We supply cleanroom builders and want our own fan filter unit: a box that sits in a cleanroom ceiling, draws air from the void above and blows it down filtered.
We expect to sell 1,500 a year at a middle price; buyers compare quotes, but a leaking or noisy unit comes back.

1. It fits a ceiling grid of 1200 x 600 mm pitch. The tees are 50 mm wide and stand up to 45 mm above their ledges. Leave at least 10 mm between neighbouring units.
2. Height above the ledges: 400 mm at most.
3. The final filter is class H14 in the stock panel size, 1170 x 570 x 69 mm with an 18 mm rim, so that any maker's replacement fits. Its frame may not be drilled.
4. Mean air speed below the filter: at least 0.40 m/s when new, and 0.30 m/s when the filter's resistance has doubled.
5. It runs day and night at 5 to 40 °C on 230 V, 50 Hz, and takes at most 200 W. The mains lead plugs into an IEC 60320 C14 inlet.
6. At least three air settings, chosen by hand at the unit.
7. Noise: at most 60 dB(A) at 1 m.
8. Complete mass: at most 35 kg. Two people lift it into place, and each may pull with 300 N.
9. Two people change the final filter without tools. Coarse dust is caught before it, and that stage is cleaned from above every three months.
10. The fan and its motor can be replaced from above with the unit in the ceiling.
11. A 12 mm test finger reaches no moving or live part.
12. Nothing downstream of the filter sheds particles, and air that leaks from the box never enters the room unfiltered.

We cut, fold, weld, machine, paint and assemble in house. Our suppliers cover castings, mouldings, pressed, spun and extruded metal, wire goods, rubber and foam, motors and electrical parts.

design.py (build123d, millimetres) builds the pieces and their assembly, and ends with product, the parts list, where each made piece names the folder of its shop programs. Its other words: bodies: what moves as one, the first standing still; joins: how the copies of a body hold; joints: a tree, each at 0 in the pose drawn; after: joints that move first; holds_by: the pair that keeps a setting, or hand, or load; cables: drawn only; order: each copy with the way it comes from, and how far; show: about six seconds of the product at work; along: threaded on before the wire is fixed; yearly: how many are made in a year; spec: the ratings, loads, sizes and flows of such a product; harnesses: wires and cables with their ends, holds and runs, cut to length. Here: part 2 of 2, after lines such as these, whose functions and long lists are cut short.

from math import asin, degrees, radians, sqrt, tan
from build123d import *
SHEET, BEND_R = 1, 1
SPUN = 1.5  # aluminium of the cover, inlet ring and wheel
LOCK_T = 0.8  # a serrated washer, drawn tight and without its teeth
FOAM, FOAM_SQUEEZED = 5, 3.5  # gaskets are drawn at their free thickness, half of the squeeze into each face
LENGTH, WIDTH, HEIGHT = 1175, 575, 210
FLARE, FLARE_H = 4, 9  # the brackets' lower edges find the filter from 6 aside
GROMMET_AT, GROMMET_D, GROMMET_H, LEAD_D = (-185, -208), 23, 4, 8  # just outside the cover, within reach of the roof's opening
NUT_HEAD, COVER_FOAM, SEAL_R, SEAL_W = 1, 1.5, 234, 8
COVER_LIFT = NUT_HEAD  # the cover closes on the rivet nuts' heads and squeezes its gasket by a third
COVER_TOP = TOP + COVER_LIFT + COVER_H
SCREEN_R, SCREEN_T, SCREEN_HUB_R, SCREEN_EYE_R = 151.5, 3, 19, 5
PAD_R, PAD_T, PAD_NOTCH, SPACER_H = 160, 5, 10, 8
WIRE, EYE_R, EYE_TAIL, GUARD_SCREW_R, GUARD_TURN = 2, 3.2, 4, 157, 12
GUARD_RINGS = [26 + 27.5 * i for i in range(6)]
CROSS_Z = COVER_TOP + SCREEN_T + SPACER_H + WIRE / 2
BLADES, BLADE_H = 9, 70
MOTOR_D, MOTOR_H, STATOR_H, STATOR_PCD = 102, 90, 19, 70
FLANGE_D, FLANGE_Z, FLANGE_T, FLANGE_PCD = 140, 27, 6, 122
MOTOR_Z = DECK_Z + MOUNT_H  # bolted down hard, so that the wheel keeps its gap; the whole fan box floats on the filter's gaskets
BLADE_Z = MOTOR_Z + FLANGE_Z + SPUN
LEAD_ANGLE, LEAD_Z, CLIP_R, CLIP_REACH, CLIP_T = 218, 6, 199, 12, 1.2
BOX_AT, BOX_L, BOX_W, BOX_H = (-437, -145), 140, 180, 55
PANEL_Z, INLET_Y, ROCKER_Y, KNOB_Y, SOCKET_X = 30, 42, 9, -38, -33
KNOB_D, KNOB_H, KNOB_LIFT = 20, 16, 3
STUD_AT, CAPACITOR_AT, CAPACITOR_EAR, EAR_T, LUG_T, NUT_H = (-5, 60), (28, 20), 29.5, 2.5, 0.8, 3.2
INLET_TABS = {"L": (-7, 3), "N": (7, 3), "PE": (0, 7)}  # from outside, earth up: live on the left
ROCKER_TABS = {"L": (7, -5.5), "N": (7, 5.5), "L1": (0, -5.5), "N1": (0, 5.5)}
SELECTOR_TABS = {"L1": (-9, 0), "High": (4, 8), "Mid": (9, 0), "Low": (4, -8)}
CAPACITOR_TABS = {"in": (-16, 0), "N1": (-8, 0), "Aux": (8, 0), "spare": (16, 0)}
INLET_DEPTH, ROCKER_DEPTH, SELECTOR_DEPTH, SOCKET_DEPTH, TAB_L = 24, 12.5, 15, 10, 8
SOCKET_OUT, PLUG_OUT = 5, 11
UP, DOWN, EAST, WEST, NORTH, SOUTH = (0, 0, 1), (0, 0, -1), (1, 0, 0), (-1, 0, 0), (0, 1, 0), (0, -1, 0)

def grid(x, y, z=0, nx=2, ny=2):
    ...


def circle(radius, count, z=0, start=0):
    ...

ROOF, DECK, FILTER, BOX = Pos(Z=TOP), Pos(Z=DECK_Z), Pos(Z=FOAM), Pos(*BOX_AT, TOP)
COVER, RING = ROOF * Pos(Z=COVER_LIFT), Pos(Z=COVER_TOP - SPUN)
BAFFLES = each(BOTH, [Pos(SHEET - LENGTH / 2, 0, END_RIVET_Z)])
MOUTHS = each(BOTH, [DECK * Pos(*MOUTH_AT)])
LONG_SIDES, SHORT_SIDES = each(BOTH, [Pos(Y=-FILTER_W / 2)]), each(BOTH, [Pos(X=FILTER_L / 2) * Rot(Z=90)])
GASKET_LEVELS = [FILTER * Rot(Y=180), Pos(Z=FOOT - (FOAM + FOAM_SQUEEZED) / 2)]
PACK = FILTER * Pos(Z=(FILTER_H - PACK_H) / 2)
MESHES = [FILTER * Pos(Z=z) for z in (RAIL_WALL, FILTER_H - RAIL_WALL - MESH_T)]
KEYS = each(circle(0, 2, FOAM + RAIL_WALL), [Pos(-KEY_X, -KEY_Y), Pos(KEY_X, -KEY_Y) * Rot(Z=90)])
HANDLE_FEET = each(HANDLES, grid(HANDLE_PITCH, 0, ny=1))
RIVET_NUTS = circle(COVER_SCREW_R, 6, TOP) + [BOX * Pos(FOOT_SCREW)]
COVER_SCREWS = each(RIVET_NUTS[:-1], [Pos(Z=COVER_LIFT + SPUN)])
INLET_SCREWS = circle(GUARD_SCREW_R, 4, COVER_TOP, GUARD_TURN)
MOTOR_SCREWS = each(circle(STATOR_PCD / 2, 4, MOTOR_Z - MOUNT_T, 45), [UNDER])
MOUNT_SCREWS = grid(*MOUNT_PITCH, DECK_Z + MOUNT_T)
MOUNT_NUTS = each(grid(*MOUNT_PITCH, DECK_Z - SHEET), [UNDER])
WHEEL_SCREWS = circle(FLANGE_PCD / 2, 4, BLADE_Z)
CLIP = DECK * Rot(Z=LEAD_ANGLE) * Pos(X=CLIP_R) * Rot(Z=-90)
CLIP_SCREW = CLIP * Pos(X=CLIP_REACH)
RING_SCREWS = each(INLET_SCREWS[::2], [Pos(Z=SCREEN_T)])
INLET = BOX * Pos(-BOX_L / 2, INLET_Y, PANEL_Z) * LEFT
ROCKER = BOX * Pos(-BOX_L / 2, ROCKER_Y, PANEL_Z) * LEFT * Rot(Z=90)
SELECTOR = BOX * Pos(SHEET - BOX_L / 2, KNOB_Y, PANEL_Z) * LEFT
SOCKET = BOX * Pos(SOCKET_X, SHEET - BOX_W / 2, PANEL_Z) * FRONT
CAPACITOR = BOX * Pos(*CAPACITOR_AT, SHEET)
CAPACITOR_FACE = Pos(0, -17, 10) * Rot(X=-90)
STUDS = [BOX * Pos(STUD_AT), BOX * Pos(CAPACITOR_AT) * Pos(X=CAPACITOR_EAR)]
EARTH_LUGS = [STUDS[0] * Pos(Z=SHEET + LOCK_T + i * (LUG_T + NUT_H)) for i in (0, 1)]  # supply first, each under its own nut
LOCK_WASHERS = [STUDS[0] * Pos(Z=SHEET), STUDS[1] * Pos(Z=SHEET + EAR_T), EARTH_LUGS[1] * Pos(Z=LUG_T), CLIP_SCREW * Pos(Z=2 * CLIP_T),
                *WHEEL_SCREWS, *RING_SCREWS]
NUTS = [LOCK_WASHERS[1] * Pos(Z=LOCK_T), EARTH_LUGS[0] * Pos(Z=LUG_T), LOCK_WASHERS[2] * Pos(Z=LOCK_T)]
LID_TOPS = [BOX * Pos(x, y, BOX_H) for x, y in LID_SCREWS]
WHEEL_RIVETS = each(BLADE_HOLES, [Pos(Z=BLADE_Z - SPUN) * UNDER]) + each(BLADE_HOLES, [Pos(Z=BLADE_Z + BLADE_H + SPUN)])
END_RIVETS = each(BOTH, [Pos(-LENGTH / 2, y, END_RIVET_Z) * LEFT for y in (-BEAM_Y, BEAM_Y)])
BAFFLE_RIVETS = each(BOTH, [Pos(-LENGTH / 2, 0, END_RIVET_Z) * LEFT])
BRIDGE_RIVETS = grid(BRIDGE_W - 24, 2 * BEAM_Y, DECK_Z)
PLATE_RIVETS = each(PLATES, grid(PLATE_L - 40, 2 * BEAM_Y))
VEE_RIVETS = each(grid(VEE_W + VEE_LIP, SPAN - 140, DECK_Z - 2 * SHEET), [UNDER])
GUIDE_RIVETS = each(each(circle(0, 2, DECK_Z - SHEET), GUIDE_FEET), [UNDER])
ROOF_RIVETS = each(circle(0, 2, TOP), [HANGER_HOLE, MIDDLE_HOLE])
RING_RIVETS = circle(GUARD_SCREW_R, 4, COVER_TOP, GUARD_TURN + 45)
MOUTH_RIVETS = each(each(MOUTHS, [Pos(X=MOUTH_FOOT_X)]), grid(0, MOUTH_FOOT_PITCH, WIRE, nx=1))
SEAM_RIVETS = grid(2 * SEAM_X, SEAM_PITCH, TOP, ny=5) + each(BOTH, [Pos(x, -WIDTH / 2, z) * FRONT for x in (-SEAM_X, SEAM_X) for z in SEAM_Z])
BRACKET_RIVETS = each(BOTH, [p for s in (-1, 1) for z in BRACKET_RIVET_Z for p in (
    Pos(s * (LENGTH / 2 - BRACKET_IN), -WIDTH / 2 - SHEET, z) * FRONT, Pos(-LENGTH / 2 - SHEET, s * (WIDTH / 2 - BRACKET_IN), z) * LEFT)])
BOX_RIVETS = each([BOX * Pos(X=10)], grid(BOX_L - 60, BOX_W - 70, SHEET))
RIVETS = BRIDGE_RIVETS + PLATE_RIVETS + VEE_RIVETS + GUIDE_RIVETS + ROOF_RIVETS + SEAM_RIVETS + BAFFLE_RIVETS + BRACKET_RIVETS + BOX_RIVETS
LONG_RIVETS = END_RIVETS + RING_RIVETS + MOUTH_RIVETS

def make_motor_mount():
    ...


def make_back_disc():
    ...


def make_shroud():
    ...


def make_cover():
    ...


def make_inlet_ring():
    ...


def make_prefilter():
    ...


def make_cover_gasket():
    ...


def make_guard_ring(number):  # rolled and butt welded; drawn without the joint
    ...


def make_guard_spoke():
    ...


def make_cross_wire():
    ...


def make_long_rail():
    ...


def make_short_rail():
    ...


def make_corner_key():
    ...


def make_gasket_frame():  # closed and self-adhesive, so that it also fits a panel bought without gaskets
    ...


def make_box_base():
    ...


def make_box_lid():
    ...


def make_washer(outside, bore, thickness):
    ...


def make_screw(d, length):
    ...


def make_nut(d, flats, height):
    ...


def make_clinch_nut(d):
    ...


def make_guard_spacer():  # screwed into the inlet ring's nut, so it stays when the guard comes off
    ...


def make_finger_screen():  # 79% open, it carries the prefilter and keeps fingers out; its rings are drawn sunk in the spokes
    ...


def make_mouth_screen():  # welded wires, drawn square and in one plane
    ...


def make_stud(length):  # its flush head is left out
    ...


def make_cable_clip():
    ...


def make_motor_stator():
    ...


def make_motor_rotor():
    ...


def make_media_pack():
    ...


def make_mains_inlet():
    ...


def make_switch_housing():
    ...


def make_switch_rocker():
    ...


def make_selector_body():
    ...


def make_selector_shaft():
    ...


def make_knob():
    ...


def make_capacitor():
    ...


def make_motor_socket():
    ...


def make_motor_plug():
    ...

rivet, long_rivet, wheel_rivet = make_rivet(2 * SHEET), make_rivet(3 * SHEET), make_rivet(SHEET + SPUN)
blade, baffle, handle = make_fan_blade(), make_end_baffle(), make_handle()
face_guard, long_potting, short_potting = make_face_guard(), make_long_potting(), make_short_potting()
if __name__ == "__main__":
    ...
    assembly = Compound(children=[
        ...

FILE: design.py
        *[p * make_mouth_screen() for p in MOUTHS],  # Mouth screen
        *[p * baffle for p in BAFFLES],  # End baffle
        CLIP * make_cable_clip(),  # Cable clip-1
        CLIP_SCREW * Pos(Z=2 * CLIP_T + LOCK_T) * make_screw(4, 8),  # Clip screw-1
        DECK * make_motor_mount(),  # Motor mount-1
        *[p * make_clinch_nut(5) for p in MOUNT_NUTS],  # Mount nut
        *[p * make_washer(10, 5.3, LOCK_T) for p in MOTOR_SCREWS + MOUNT_SCREWS],  # Motor lock washer
        *[p * Pos(Z=LOCK_T) * make_screw(5, 12) for p in MOUNT_SCREWS],  # Mount screw
        *[p * Pos(Z=LOCK_T) * make_screw(5, 12) for p in MOTOR_SCREWS],  # Motor screw
        Pos(Z=MOTOR_Z) * make_motor_stator(),  # Motor stator-1
        Pos(Z=MOTOR_Z) * make_motor_rotor(),  # Motor rotor-1
        Pos(Z=BLADE_Z - SPUN) * make_back_disc(),  # Back disc-1
        *[p * blade for p in circle(0, BLADES, BLADE_Z)],  # Fan blade
        Pos(Z=BLADE_Z + BLADE_H) * make_shroud(),  # Shroud-1
        *[p * wheel_rivet for p in WHEEL_RIVETS],  # Wheel rivet
        *[p * Pos(Z=LOCK_T) * make_screw(4, 8) for p in WHEEL_SCREWS],  # Wheel screw
        ROOF * Pos(Z=(COVER_LIFT - COVER_FOAM) / 2) * make_cover_gasket(),  # Cover gasket-1
        COVER * make_cover(),  # Cover-1
        *[p * make_screw(4, 12) for p in COVER_SCREWS],  # Cover screw
        RING * make_inlet_ring(),  # Inlet ring-1
        Pos(Z=COVER_TOP) * make_finger_screen(),  # Finger screen-1
        *[p * Pos(Z=LOCK_T) * make_screw(4, 12) for p in RING_SCREWS],  # Ring screw
        Pos(Z=COVER_TOP + SCREEN_T) * make_prefilter(),  # Prefilter-1
        *[p * Pos(Z=SCREEN_T) * make_guard_spacer() for p in INLET_SCREWS[1::2]],  # Guard spacer
        *[p * make_guard_spoke() for p in circle(0, 4, CROSS_Z - 2 * WIRE, GUARD_TURN + 45)],  # Guard spoke
        Pos(Z=CROSS_Z - WIRE) * make_guard_ring(1),  # Guard ring 1-1
        Pos(Z=CROSS_Z - WIRE) * make_guard_ring(2),  # Guard ring 2-1
        Pos(Z=CROSS_Z - WIRE) * make_guard_ring(3),  # Guard ring 3-1
        Pos(Z=CROSS_Z - WIRE) * make_guard_ring(4),  # Guard ring 4-1
        Pos(Z=CROSS_Z - WIRE) * make_guard_ring(5),  # Guard ring 5-1
        Pos(Z=CROSS_Z - WIRE) * make_guard_ring(6),  # Guard ring 6-1
        Pos(Z=CROSS_Z) * Rot(Z=GUARD_TURN + 90 - degrees(asin(EYE_R / GUARD_SCREW_R))) * make_cross_wire(),  # Cross wire-1
        *[p * Pos(Z=SCREEN_T + SPACER_H + WIRE) * make_screw(4, 8) for p in INLET_SCREWS[1::2]],  # Guard screw
        *[FILTER * p * make_long_rail() for p in LONG_SIDES],  # Long rail
        *[FILTER * p * make_short_rail() for p in SHORT_SIDES],  # Short rail
        *[p * make_corner_key() for p in KEYS],  # Corner key
        *[p * face_guard for p in MESHES],  # Face guard
        PACK * make_media_pack(),  # Filter media-1
        *[FILTER * p * long_potting for p in LONG_SIDES],  # Long potting
        *[FILTER * p * short_potting for p in SHORT_SIDES],  # Short potting
        *[p * make_gasket_frame() for p in GASKET_LEVELS],  # Gasket frame
        BOX * make_box_base(),  # Box base-1
        BOX * make_box_lid(),  # Box lid-1
        *[p * make_screw(4, 8) for p in LID_TOPS],  # Lid screw
        RIVET_NUTS[-1] * Pos(Z=NUT_HEAD + SHEET) * make_screw(4, 12),  # Lid foot screw-1
        STUDS[0] * Pos(Z=-SHEET) * make_stud(16),  # Earth stud-1
        *[p * make_washer(8, 4.3, LOCK_T) for p in LOCK_WASHERS],  # Lock washer
        STUDS[1] * make_stud(10),  # Stud-1
        *[p * make_nut(4, 7, NUT_H) for p in NUTS],  # Nut
        CAPACITOR * make_capacitor(),  # Capacitor-1
        INLET * make_mains_inlet(),  # Mains inlet-1
        ROCKER * make_switch_housing(),  # Switch housing-1
        ROCKER * make_switch_rocker(),  # Switch rocker-1
        SELECTOR * make_selector_body(),  # Selector body-1
        SELECTOR * make_selector_shaft(),  # Selector shaft-1
        SELECTOR * Pos(Z=SHEET) * make_nut(10, 14, 2),  # Selector nut-1
        SELECTOR * Pos(Z=KNOB_LIFT) * make_knob(),  # Knob-1
        SOCKET * make_motor_socket(),  # Motor socket-1
        SOCKET * Pos(Z=SOCKET_OUT) * make_motor_plug(),  # Motor plug-1
    ])


# ---------------------------------------------------------------- product

def made(material, finish, *names):
    return {n: {"folder": n.lower().replace(" ", "_"), "material": material, "finish": finish} for n in names}


def bought(name, material, finish, grams, **more):
    return {"bought": name, "material": material, "finish": finish, "grams": grams, **more}


def threads(d, pitch, places, length, male=False):
    return [{"male": male, "d": d, "pitch": pitch, "from": at(p), "to": at(p, z=length)} for p in places]


def at(place, x=0, y=0, z=0):
    return (place * Pos(x, y, z)).position


def copies(name, last, first=1):
    return [f"{name}-{i}" for i in range(first, last + 1)]


def put(way, *names, travel=40):
    return {"put": names, "from": way, "travel": travel}


def pour(name):
    return {"put": [name], "in_place": "poured"}


def group(name, first, *steps):
    return {"group": name, "steps": [{"put": [first]}, *steps]}


def fasten(name, places, only=None):
    """Steps that put fasteners in along their own axes, one step for each way."""
    ways = {}
    for p in only or places:
        ways.setdefault(tuple(round(c) for c in p.z_axis.direction), []).append(f"{name}-{places.index(p) + 1}")
    return [put(way, *names, travel=15) for way, names in ways.items()]


def spades(copy, place, depth, tabs, *pins, width=4.8):
    points = {pin: at(place, *tabs[pin], -depth - TAB_L / 2) for pin in pins}
    return {"on": copy, "by": f"spade {width}", "at": sum(points.values(), Vector()) / len(pins), "out": -place.z_axis.direction, "pins": points}


def wire(net, start, end, colour):
    return [net, f"{start}.{net}", f"{end}.{net}", f"0.75 mm2 {colour}", 0 if net == "PE" else AMPS]


MOTOR = "external-rotor fan motor 230 V 175 W, 1150 rpm, three speeds, capacitor run, ball bearings, with thermal cut-out"
SWITCH = "lit rocker switch 21 x 24, cut-out 19.2 x 22, 2-pole, 6 A, 230 V"
SPEEDS = "rotary fan speed switch, 3 positions with detents, 1 pole, 3 A 250 V, M10 bush, 4.8 mm tabs"
RINGS = [f"Guard ring {i + 1}" for i in range(len(GUARD_RINGS))]
AMPS = 0.78
CORES = {"Low": "red", "Mid": "grey", "High": "black", "N1": "blue", "Aux": "brown", "PE": "green-yellow"}
LEAD_EXIT = Rot(Z=LEAD_ANGLE) * Pos(MOTOR_D / 2, 0, MOTOR_Z + LEAD_Z)
ON_INLET = "Mains inlet-1", INLET, INLET_DEPTH, INLET_TABS
ON_ROCKER = "Switch housing-1", ROCKER, ROCKER_DEPTH, ROCKER_TABS
ON_SELECTOR = "Selector body-1", SELECTOR, SELECTOR_DEPTH, SELECTOR_TABS
ON_CAPACITOR = "Capacitor-1", CAPACITOR * CAPACITOR_FACE, 0, CAPACITOR_TABS

product = {
    "name": "Fan filter unit 1175 x 575",
    "yearly": 1500,
    "pieces": {
        **made("galvanised steel DX51D", "zinc steel", "Casing", "End wall", "Corner bracket", "Bridge",
               "Motor mount", "Beam", "Handle beam", "Air guide", "Box base", "Box lid"),
        **made("aluminium 5052-H32", "aluminium", "Fan plate", "Vee baffle", "End baffle", "Back disc", "Fan blade", "Shroud", "Cover", "Inlet ring"),
        **made("aluminium 6063-T6", "aluminium", "Long rail", "Short rail", "Corner key"),
        **made("stainless steel 304", "stainless steel", "Guard spoke", "Cross wire", *RINGS),
        **made("foam", "black foam", "Gasket frame", "Cover gasket"),
        **made("felt", "white felt", "Prefilter"),  # open polyester fleece
        **made("cast polyurethane", "white plastic", "Long potting", "Short potting"),
        **made("PA6-GF30", "black plastic", "Handle"),
        "Filter media": bought("HEPA H14 filter media pack, mini-pleat, 1162 x 562 x 50, 110 Pa at 900 m3/h", "glass fibre paper", "white", 1900),
        "Face guard": bought("expanded metal mesh screen 1158 x 558, epoxy coated", "steel", "white paint", 450),
        "Motor stator": bought(MOTOR, "aluminium, steel and copper", "aluminium", 1800, threads=threads(5, 0.8, circle(STATOR_PCD / 2, 4, 0, 45), 14)),
        "Motor rotor": bought(MOTOR, "steel", "black paint", 1100, threads=threads(4, 0.7, circle(FLANGE_PCD / 2, 4, FLANGE_Z), -FLANGE_T)),
        "Finger screen": bought("welded wire fan finger guard 300, gaps 8, four eyes on a 314 circle", "steel", "zinc steel", 270),
        "Mouth screen": bought("welded wire screen 206 x 137, wire 2, gaps 10, two flat feet with 3.3 holes", "steel", "zinc steel", 90),
        "Grommet": bought("strain relief bushing (split cord grip), hole 20 x 18, round cord 8, holds 150 N", "pa6", "black plastic", 4),
        "Guard spacer": bought("male-female hexagon standoff M4 x 8 + 8, 7 across flats, brass", "brass", "nickel plated", 3,
                               threads=threads(4, 0.7, [Pos(Z=-1.05)], -6.95, male=True) + threads(4, 0.7, [Pos(Z=SPACER_H)], -6.5)),
        "Cable clip": bought("nylon P-clip 8 mm, 10 wide, M4, black", "pa6", "black plastic", 0.75, flexible=True),
        "Rivet": bought("steel blind rivet 3.2 x 6, dome, zinc steel, grip 0.5 to 3", "mild steel", "zinc steel", 0.6, set=True),
        "Long rivet": bought("steel blind rivet 3.2 x 7, dome, zinc steel, grip 2 to 4", "mild steel", "zinc steel", 0.7, set=True),
        "Wheel rivet": bought("blind rivet 3.2 x 6, dome, aluminium, grip 1.5 to 3.5", "aluminium", "aluminium", 0.3, set=True),
        "Rivet nut": bought("blind rivet nut M4, flat head, sheet 0.5-3, steel", "zinc steel", "zinc steel", 1.4, threads=threads(4, 0.7, [Pos(Z=-5.5)], -4.5)),
        "Handle rivet nut": bought("blind rivet nut M6, flat head, sheet 0.5-3, steel", "zinc steel", "zinc steel", 4.3, threads=threads(6, 1, [Pos(Z=-7.5)], -6.5)),
        "Clinch nut": {"bought": "CLINCH M4"},
        "Mount nut": {"bought": "CLINCH M5"},
        "Earth stud": {"bought": "STUD M4x16"},
        "Lock washer": bought("serrated lock washer DIN 6798 A, M4", "spring steel", "zinc steel", 0.2),
        "Motor lock washer": bought("serrated lock washer DIN 6798 A, M5", "spring steel", "zinc steel", 0.3),
        "Stud": {"bought": "STUD M4x10"},
        "Nut": {"bought": "ISO4032 M4"},
        "Handle washer": {"bought": "ISO7089 M6"},
        "Handle screw": {"bought": "ISO7045 M6x20"},
        **{name: {"bought": "ISO7045 M5x12"} for name in ("Motor screw", "Mount screw")},
        **{name: {"bought": "ISO7045 M4x12"} for name in ("Cover screw", "Ring screw", "Lid foot screw")},
        **{name: {"bought": "ISO7045 M4x8"} for name in ("Clip screw", "Wheel screw", "Guard screw", "Lid screw")},
        "Mains inlet": bought("IEC appliance inlet C14, 10 A, with 2 A slow fuse in the live pole, snap-in, 1 mm panel", "pa6", "black plastic", 17),
        "Switch housing": bought(SWITCH, "pa66", "black plastic", 5.2),
        "Switch rocker": bought(SWITCH, "pc", "red plastic", 1.8),
        "Selector body": bought(SPEEDS, "pa66", "black plastic", 14, threads=threads(10, 0.75, [Pos()], 5, male=True)),
        "Selector shaft": bought(SPEEDS, "pa66", "black plastic", 1),
        "Selector nut": bought("panel nut M10 x 0.75, 14 across flats", "brass", "nickel plated", 2, threads=threads(10, 0.75, [Pos()], 2)),
        "Knob": bought("push-on fan speed knob 20 x 16, 6 mm D bore with spring clip", "abs", "matt black plastic", 3),
        "Capacitor": bought("fan run capacitor 4 uF 450 V, 47 x 34 x 20, twin 4.8 mm tabs", "abs filled with film and resin", "black plastic", 42),
        "Motor socket": bought("Mini-Fit 2x3 panel socket, snap-in, 600 V 9 A", "pa66", "white plastic", 3),
        "Motor plug": bought("Mini-Fit 2x3 plug with latch, 600 V 9 A", "pa66", "white plastic", 3),
    },
    "bodies": {
        "casing": ["Casing-1"],
        "wheel": ["Motor rotor-1", "Back disc-1", "Shroud-1", *copies("Fan blade", BLADES), *copies("Wheel rivet", 4 * BLADES),
                  *copies("Wheel screw", 4), *copies("Lock washer", 8, 5)],
        "rocker": ["Switch rocker-1"],
        "knob": ["Selector shaft-1", "Knob-1"],
    },
    "joints": [  # bearings, detents and end stops lie inside the bought units
        {"name": "fan", "type": "hinge", "on": "casing", "moves": "wheel", "at": (0, 0, MOTOR_Z + STATOR_H), "axis": DOWN},
        {"name": "power", "type": "hinge", "on": "casing", "moves": "rocker", "at": at(ROCKER, z=1), "axis": NORTH, "range": [0, 20],
         "holds_by": ["Switch rocker-1", "Switch housing-1"]},
        {"name": "speed", "type": "hinge", "on": "casing", "moves": "knob", "at": at(SELECTOR), "axis": EAST, "range": [0, 60],
         "holds_by": ["Selector shaft-1", "Selector body-1"]},
    ],
    "joins": [
        *[[nut, "Casing-1", "crimp"] for nut in copies("Rivet nut", len(RIVET_NUTS)) + copies("Handle rivet nut", 4)],
        *[[f"Handle rivet nut-{i + 1}", f"Handle beam-{i // 2 + 1}", "crimp"] for i in range(4)],
        # Sealant closes the end walls' seams and mitres, and beds the baffles' lips, the guides' edges and the bridge's ends; its beads are left out
        *[[sheet, "Casing-1", "glue"] for name in ("End wall", "End baffle", "Air guide") for sheet in copies(name, 2)],
        *[[f"Air guide-{i}", f"Fan plate-{i}", "glue"] for i in (1, 2)], ["Bridge-1", "Casing-1", "glue"],
        # Self-clinching nuts and studs: the sheet flows into a groove under their knurl
        *[[f"Clinch nut-{i}", host, "press"] for i, host in enumerate(["Fan plate-1"] + ["Inlet ring-1"] * 4 + ["Box base-1"] * 2, 1)],
        *[[nut, "Bridge-1", "press"] for nut in copies("Mount nut", 4)],
        ["Earth stud-1", "Casing-1", "press"], ["Stud-1", "Box base-1", "press"],
        *[[f"{ring}-1", bar, "weld"] for ring in RINGS[1:] for bar in copies("Guard spoke", 4)],  # resistance welds at the crossings
        *[[f"{ring}-1", "Cross wire-1", "weld"] for ring in RINGS[:-1]],
        *[[f"Corner key-{i + 1}", rail, "glue"] for i in range(4) for rail in (f"Long rail-{i // 2 + 1}", f"Short rail-{(2, 1, 1, 2)[i]}")],
        *[[f"{side} potting-{i}", other, "glue"] for side in ("Long", "Short") for i in (1, 2) for other in ("Filter media-1", f"{side} rail-{i}")],
        *[[mesh, resin, "glue"] for mesh in copies("Face guard", 2) for resin in copies("Long potting", 2)],
        *[[frame, rail, "glue"] for frame in copies("Gasket frame", 2) for rail in copies("Long rail", 2) + copies("Short rail", 2)],
        ["Casing-1", "Gasket frame-2", "rests"],  # the fan box lifts off for a filter change
        ["Grommet-1", "Casing-1", "snap"],
        *[[unit, "Box base-1", "snap"] for unit in ("Mains inlet-1", "Switch housing-1", "Motor socket-1")],
        ["Cover gasket-1", "Casing-1", "glue"],
        ["Knob-1", "Selector shaft-1", "press"],  # pushed on by hand: the flat drives, the knob's spring clip holds
        ["Motor plug-1", "Motor socket-1", "snap"],
    ],
    "order": [  # rivet holes that meet across a bend are cleared with a 3.3 drill at the bench; that has no step
        # The panel is built on edge: a long rail lies on its back and is filled, and guards and pack stand in the resin until it has set
        {"put": ["Long rail-1"]},
        put(WEST, "Corner key-1", travel=60), put(EAST, "Corner key-2", travel=60),
        put(NORTH, *copies("Short rail", 2), travel=60), pour("Long potting-1"),
        put(NORTH, *copies("Face guard", 2), travel=WIDTH), put(NORTH, "Filter media-1", travel=WIDTH),
        # It is turned over into the second filled rail, whose keys dam its ends; then it stands on each end in turn, and that rail is filled
        group("last rail", "Long rail-2", put(EAST, "Corner key-3", travel=60), put(WEST, "Corner key-4", travel=60), pour("Long potting-2")),
        put(NORTH, "@last rail", travel=60), pour("Short potting-1"), pour("Short potting-2"),
        put(DOWN, "Gasket frame-1"), put(UP, "Gasket frame-2"),
        # Wheel and rotor are balanced as one, on the mount, to G6.3 before they go in; the clip weights are left out
        group("fan", "Back disc-1", put(UP, *copies("Fan blade", BLADES)), put(UP, "Shroud-1"), *fasten("Wheel rivet", WHEEL_RIVETS),
              put(DOWN, "Motor stator-1", "Motor rotor-1", travel=MOTOR_H),
              put(UP, *copies("Lock washer", 8, 5), travel=120), put(UP, *copies("Wheel screw", 4), travel=120),
              put(DOWN, "Motor mount-1"), put(DOWN, *copies("Motor lock washer", 4)), put(DOWN, *copies("Motor screw", 4))),
        group("inlet", "Inlet ring-1", put(DOWN, *copies("Clinch nut", 5, 2)), put(UP, "Cover-1"), *fasten("Long rivet", LONG_RIVETS, RING_RIVETS)),
        group("guard", "Cross wire-1", put(DOWN, *[f"{ring}-1" for ring in RINGS]), put(DOWN, *copies("Guard spoke", 4))),
        group("box", "Box base-1", put(DOWN, "Stud-1", travel=15), {"put": copies("Clinch nut", 7, 6), "path": [(0, 0, -5), (0, -20, 0), (0, 0, 20)]}),
        group("shell", "Casing-1", put(DOWN, "Earth stud-1", travel=HEIGHT + 20), *fasten("Rivet nut", RIVET_NUTS)),
        group("fan box", "Bridge-1", put(DOWN, *copies("Mount nut", 4)), put(EAST, *copies("Beam", 2), travel=LENGTH),
              put(UP, *copies("Fan plate", 2)), put(DOWN, "Clinch nut-1"), *fasten("Rivet", RIVETS, BRIDGE_RIVETS + PLATE_RIVETS),
              put(DOWN, "Vee baffle-1"), put(UP, *copies("Air guide", 2)), *fasten("Rivet", RIVETS, VEE_RIVETS + GUIDE_RIVETS),
              put(UP, *copies("Mouth screen", 2)), *fasten("Long rivet", LONG_RIVETS, MOUTH_RIVETS),
              {"put": ["@shell"], "path": [(0, 0, 15), (LENGTH + 20, 0, 0)]}, *fasten("Rivet", RIVETS, ROOF_RIVETS),
              put(WEST, "End baffle-1", travel=130), put(EAST, "End baffle-2", travel=130),
              put(WEST, "Handle beam-1", travel=70), put(EAST, "Handle beam-2", travel=70),
              *fasten("Handle rivet nut", HANDLE_FEET), put(UP, *copies("Handle", 2)),
              put(UP, *copies("Handle washer", 4)), put(UP, *copies("Handle screw", 4), travel=60),
              put(WEST, "End wall-1"), put(EAST, "End wall-2"),
              *fasten("Rivet", RIVETS, SEAM_RIVETS + BAFFLE_RIVETS), *fasten("Long rivet", LONG_RIVETS, END_RIVETS),
              put(SOUTH, *copies("Corner bracket", 2)), put(NORTH, *copies("Corner bracket", 4, 3)), *fasten("Rivet", RIVETS, BRACKET_RIVETS),
              put(UP, "@box"), *fasten("Rivet", RIVETS, BOX_RIVETS),
              put(WEST, "Mains inlet-1"), put(WEST, "Switch housing-1", "Switch rocker-1"), put(SOUTH, "Motor socket-1"),
              put(EAST, "Selector body-1", "Selector shaft-1", travel=20), put(WEST, "Selector nut-1"), put(WEST, "Knob-1"),
              put(UP, "Capacitor-1", travel=60), put(UP, *copies("Lock washer", 2), travel=60),
              put(UP, *copies("Nut", 2), travel=60), put(UP, "Lock washer-3", travel=60), put(UP, "Nut-3", travel=60),
              put(SOUTH, "Box lid-1", travel=BOX_W + 10), put(UP, *copies("Lid screw", 2), "Lid foot screw-1"),
              put(UP, "@fan", travel=HEIGHT), put(UP, *copies("Motor lock washer", 8, 5), travel=HEIGHT), put(UP, *copies("Mount screw", 4), travel=HEIGHT),
              put(UP, "Cable clip-1", travel=HEIGHT), put(UP, "Lock washer-4", travel=HEIGHT), put(UP, "Clip screw-1", travel=HEIGHT),
              put(UP, "Grommet-1"), put(SOUTH, "Motor plug-1"),
              # The ring is centred in the wheel's eye with a feeler, through the open throat, as the cover's screws are tightened
              put(UP, "Cover gasket-1"), put(UP, "@inlet"), put(UP, *copies("Cover screw", 6)),
              put(UP, "Finger screen-1"), put(UP, *copies("Lock washer", 10, 9)), put(UP, *copies("Ring screw", 2), *copies("Guard spacer", 2)),
              put(UP, "Prefilter-1"), put(UP, "@guard"), put(UP, *copies("Guard screw", 2))),
        put(UP, "@fan box"),  # finished, run and wiped out before it meets the filter
    ],
    "harnesses": [
        {"name": "Supply", "after": "Lock washer-1",
         "ends": {"inlet": spades(*ON_INLET, "L", "N", width=6.3), "switch": spades(*ON_ROCKER, "L", "N")},
         "runs": [["inlet", 65, at(BOX, -15, 25, 36), "switch"]],
         "wires": [wire("L", "inlet", "switch", "brown"), wire("N", "inlet", "switch", "blue")]},
        {"name": "Earth", "after": "Lock washer-1",
         "ends": {"inlet": spades(*ON_INLET, "PE", width=6.3), "stud": {"on": "Earth stud-1", "by": "ring M4", "at": at(EARTH_LUGS[0]), "out": EAST, "row": UP}},
         "runs": [["inlet", 70, "stud"]],
         "wires": [["PE", "inlet.PE", "stud.1", "0.75 mm2 green-yellow"]]},
        {"name": "Switched live", "after": "Lock washer-1",
         "ends": {"switch": spades(*ON_ROCKER, "L1"), "selector": spades(*ON_SELECTOR, "L1")},
         "runs": [["switch", 55, at(BOX, -25, -10, 26), "selector"]],
         "wires": [wire("L1", "switch", "selector", "brown")]},
        {"name": "Switched neutral", "after": "Lock washer-1",
         "ends": {"switch": spades(*ON_ROCKER, "N1"), "capacitor": spades(*ON_CAPACITOR, "in")},
         "runs": [["switch", 90, at(BOX, -5, -25, 16), "capacitor"]],
         "wires": [["N1", "switch.N1", "capacitor.in", "0.75 mm2 blue", AMPS]]},
        {"name": "Socket", "after": "Nut-2",
         "ends": {"socket": {"on": "Motor socket-1", "by": "lead", "at": at(SOCKET, z=-SOCKET_DEPTH), "out": NORTH,
                             "pins": {net: at(SOCKET * p) for net, p in zip(CORES, grid(4.2, 4.2, -SOCKET_DEPTH, nx=3))}},
                  "selector": spades(*ON_SELECTOR, "High", "Mid", "Low"), "capacitor": spades(*ON_CAPACITOR, "N1", "Aux"),
                  "stud": {"on": "Earth stud-1", "by": "ring M4", "at": at(EARTH_LUGS[1]), "out": SOUTH, "row": UP}},
         "holds": {"fork": {"at": at(BOX, -10, -60, PANEL_Z), "along": EAST}},
         "runs": [["socket", 34, "fork"], ["fork", 70, at(BOX, 5, -48, 32), "selector"], ["fork", 70, "capacitor"],
                  ["fork", 135, at(BOX, 8, -35, 38), "stud"]],
         "wires": [*[wire(net, "socket", "selector", CORES[net]) for net in ("High", "Mid", "Low")],
                   *[wire(net, "socket", "capacitor", CORES[net]) for net in ("N1", "Aux")], ["PE", "socket.PE", "stud.1", "0.75 mm2 green-yellow"]]},
        # The lead comes on the motor, with its plug; its earth core is cut 10 longer than the others and lets go last
        {"name": "Motor lead", "after": "Mount screw-1",
         "ends": {"motor": {"on": "Motor stator-1", "by": "lead", "at": at(LEAD_EXIT), "out": LEAD_EXIT.x_axis.direction},
                  "jacket": {"by": "strip", "at": at(BOX, SOCKET_X + 22, -120, PANEL_Z), "along": WEST},
                  "plug": {"on": "Motor socket-1", "drawn": "Motor plug-1", "by": "Mini-Fit 2x3", "at": at(SOCKET, z=SOCKET_OUT + PLUG_OUT),
                           "out": SOUTH, "row": EAST, "after": "Motor plug-1"}},
         "holds": {"clip": {"by": "Cable clip-1", "at": at(CLIP, z=LEAD_D / 2 + CLIP_T), "along": CLIP.y_axis.direction, "after": "Cable clip-1"},
                   "grommet": {"by": "Grommet-1", "at": at(ROOF, *GROMMET_AT, -SHEET / 2), "along": UP, "after": "Grommet-1"}},
         "runs": [["motor", 149, "clip", 190, "grommet", 305, "jacket"], {"via": ["jacket", 30, "plug"], "cover": "sleeve"}],
         "cables": [{"kind": "6x0.75 black PVC cable", "d": LEAD_D, "from": "motor", "to": "jacket",
                     "cores": [[net, str(i), str(i), colour, 0 if net == "PE" else AMPS] for i, (net, colour) in enumerate(CORES.items(), 1)]}],
         "wires": [[net, f"jacket.{i}", f"plug.{i}", f"0.75 mm2 {colour}", 0 if net == "PE" else AMPS] for i, (net, colour) in enumerate(CORES.items(), 1)]},
    ],
    "show": [
        {"move": {"power": 20}, "seconds": 0.5},
        {"light": True, "seconds": 0.3},
        {"move": {"fan": 720}, "seconds": 2, "steady": True},
        {"move": {"speed": 60, "fan": 1260}, "seconds": 1, "steady": True},
        {"move": {"fan": 2880}, "seconds": 2.2, "steady": True},
    ],
    "spec": {
        "size": [LENGTH + 2 * (SHEET + FLARE), WIDTH + 2 * (SHEET + FLARE), None],  # over the corner brackets
        "grams": 31000, "volts": 230, "watts": 175, "rpm": 1150, "range_c": [5, 40],
        "mates": [["Casing-1", "FFU"], ["Mains inlet-1", "IEC 60320 C14"]],
        "flows": [{"of": "air", "bar": 0.002, "in": (0, 0, COVER_TOP - 10), "out": (0, 0, FOAM)}],
        "loads": [{"on": handle, "newtons": 300, "way": UP} for handle in copies("Handle", 2)],
    },
}
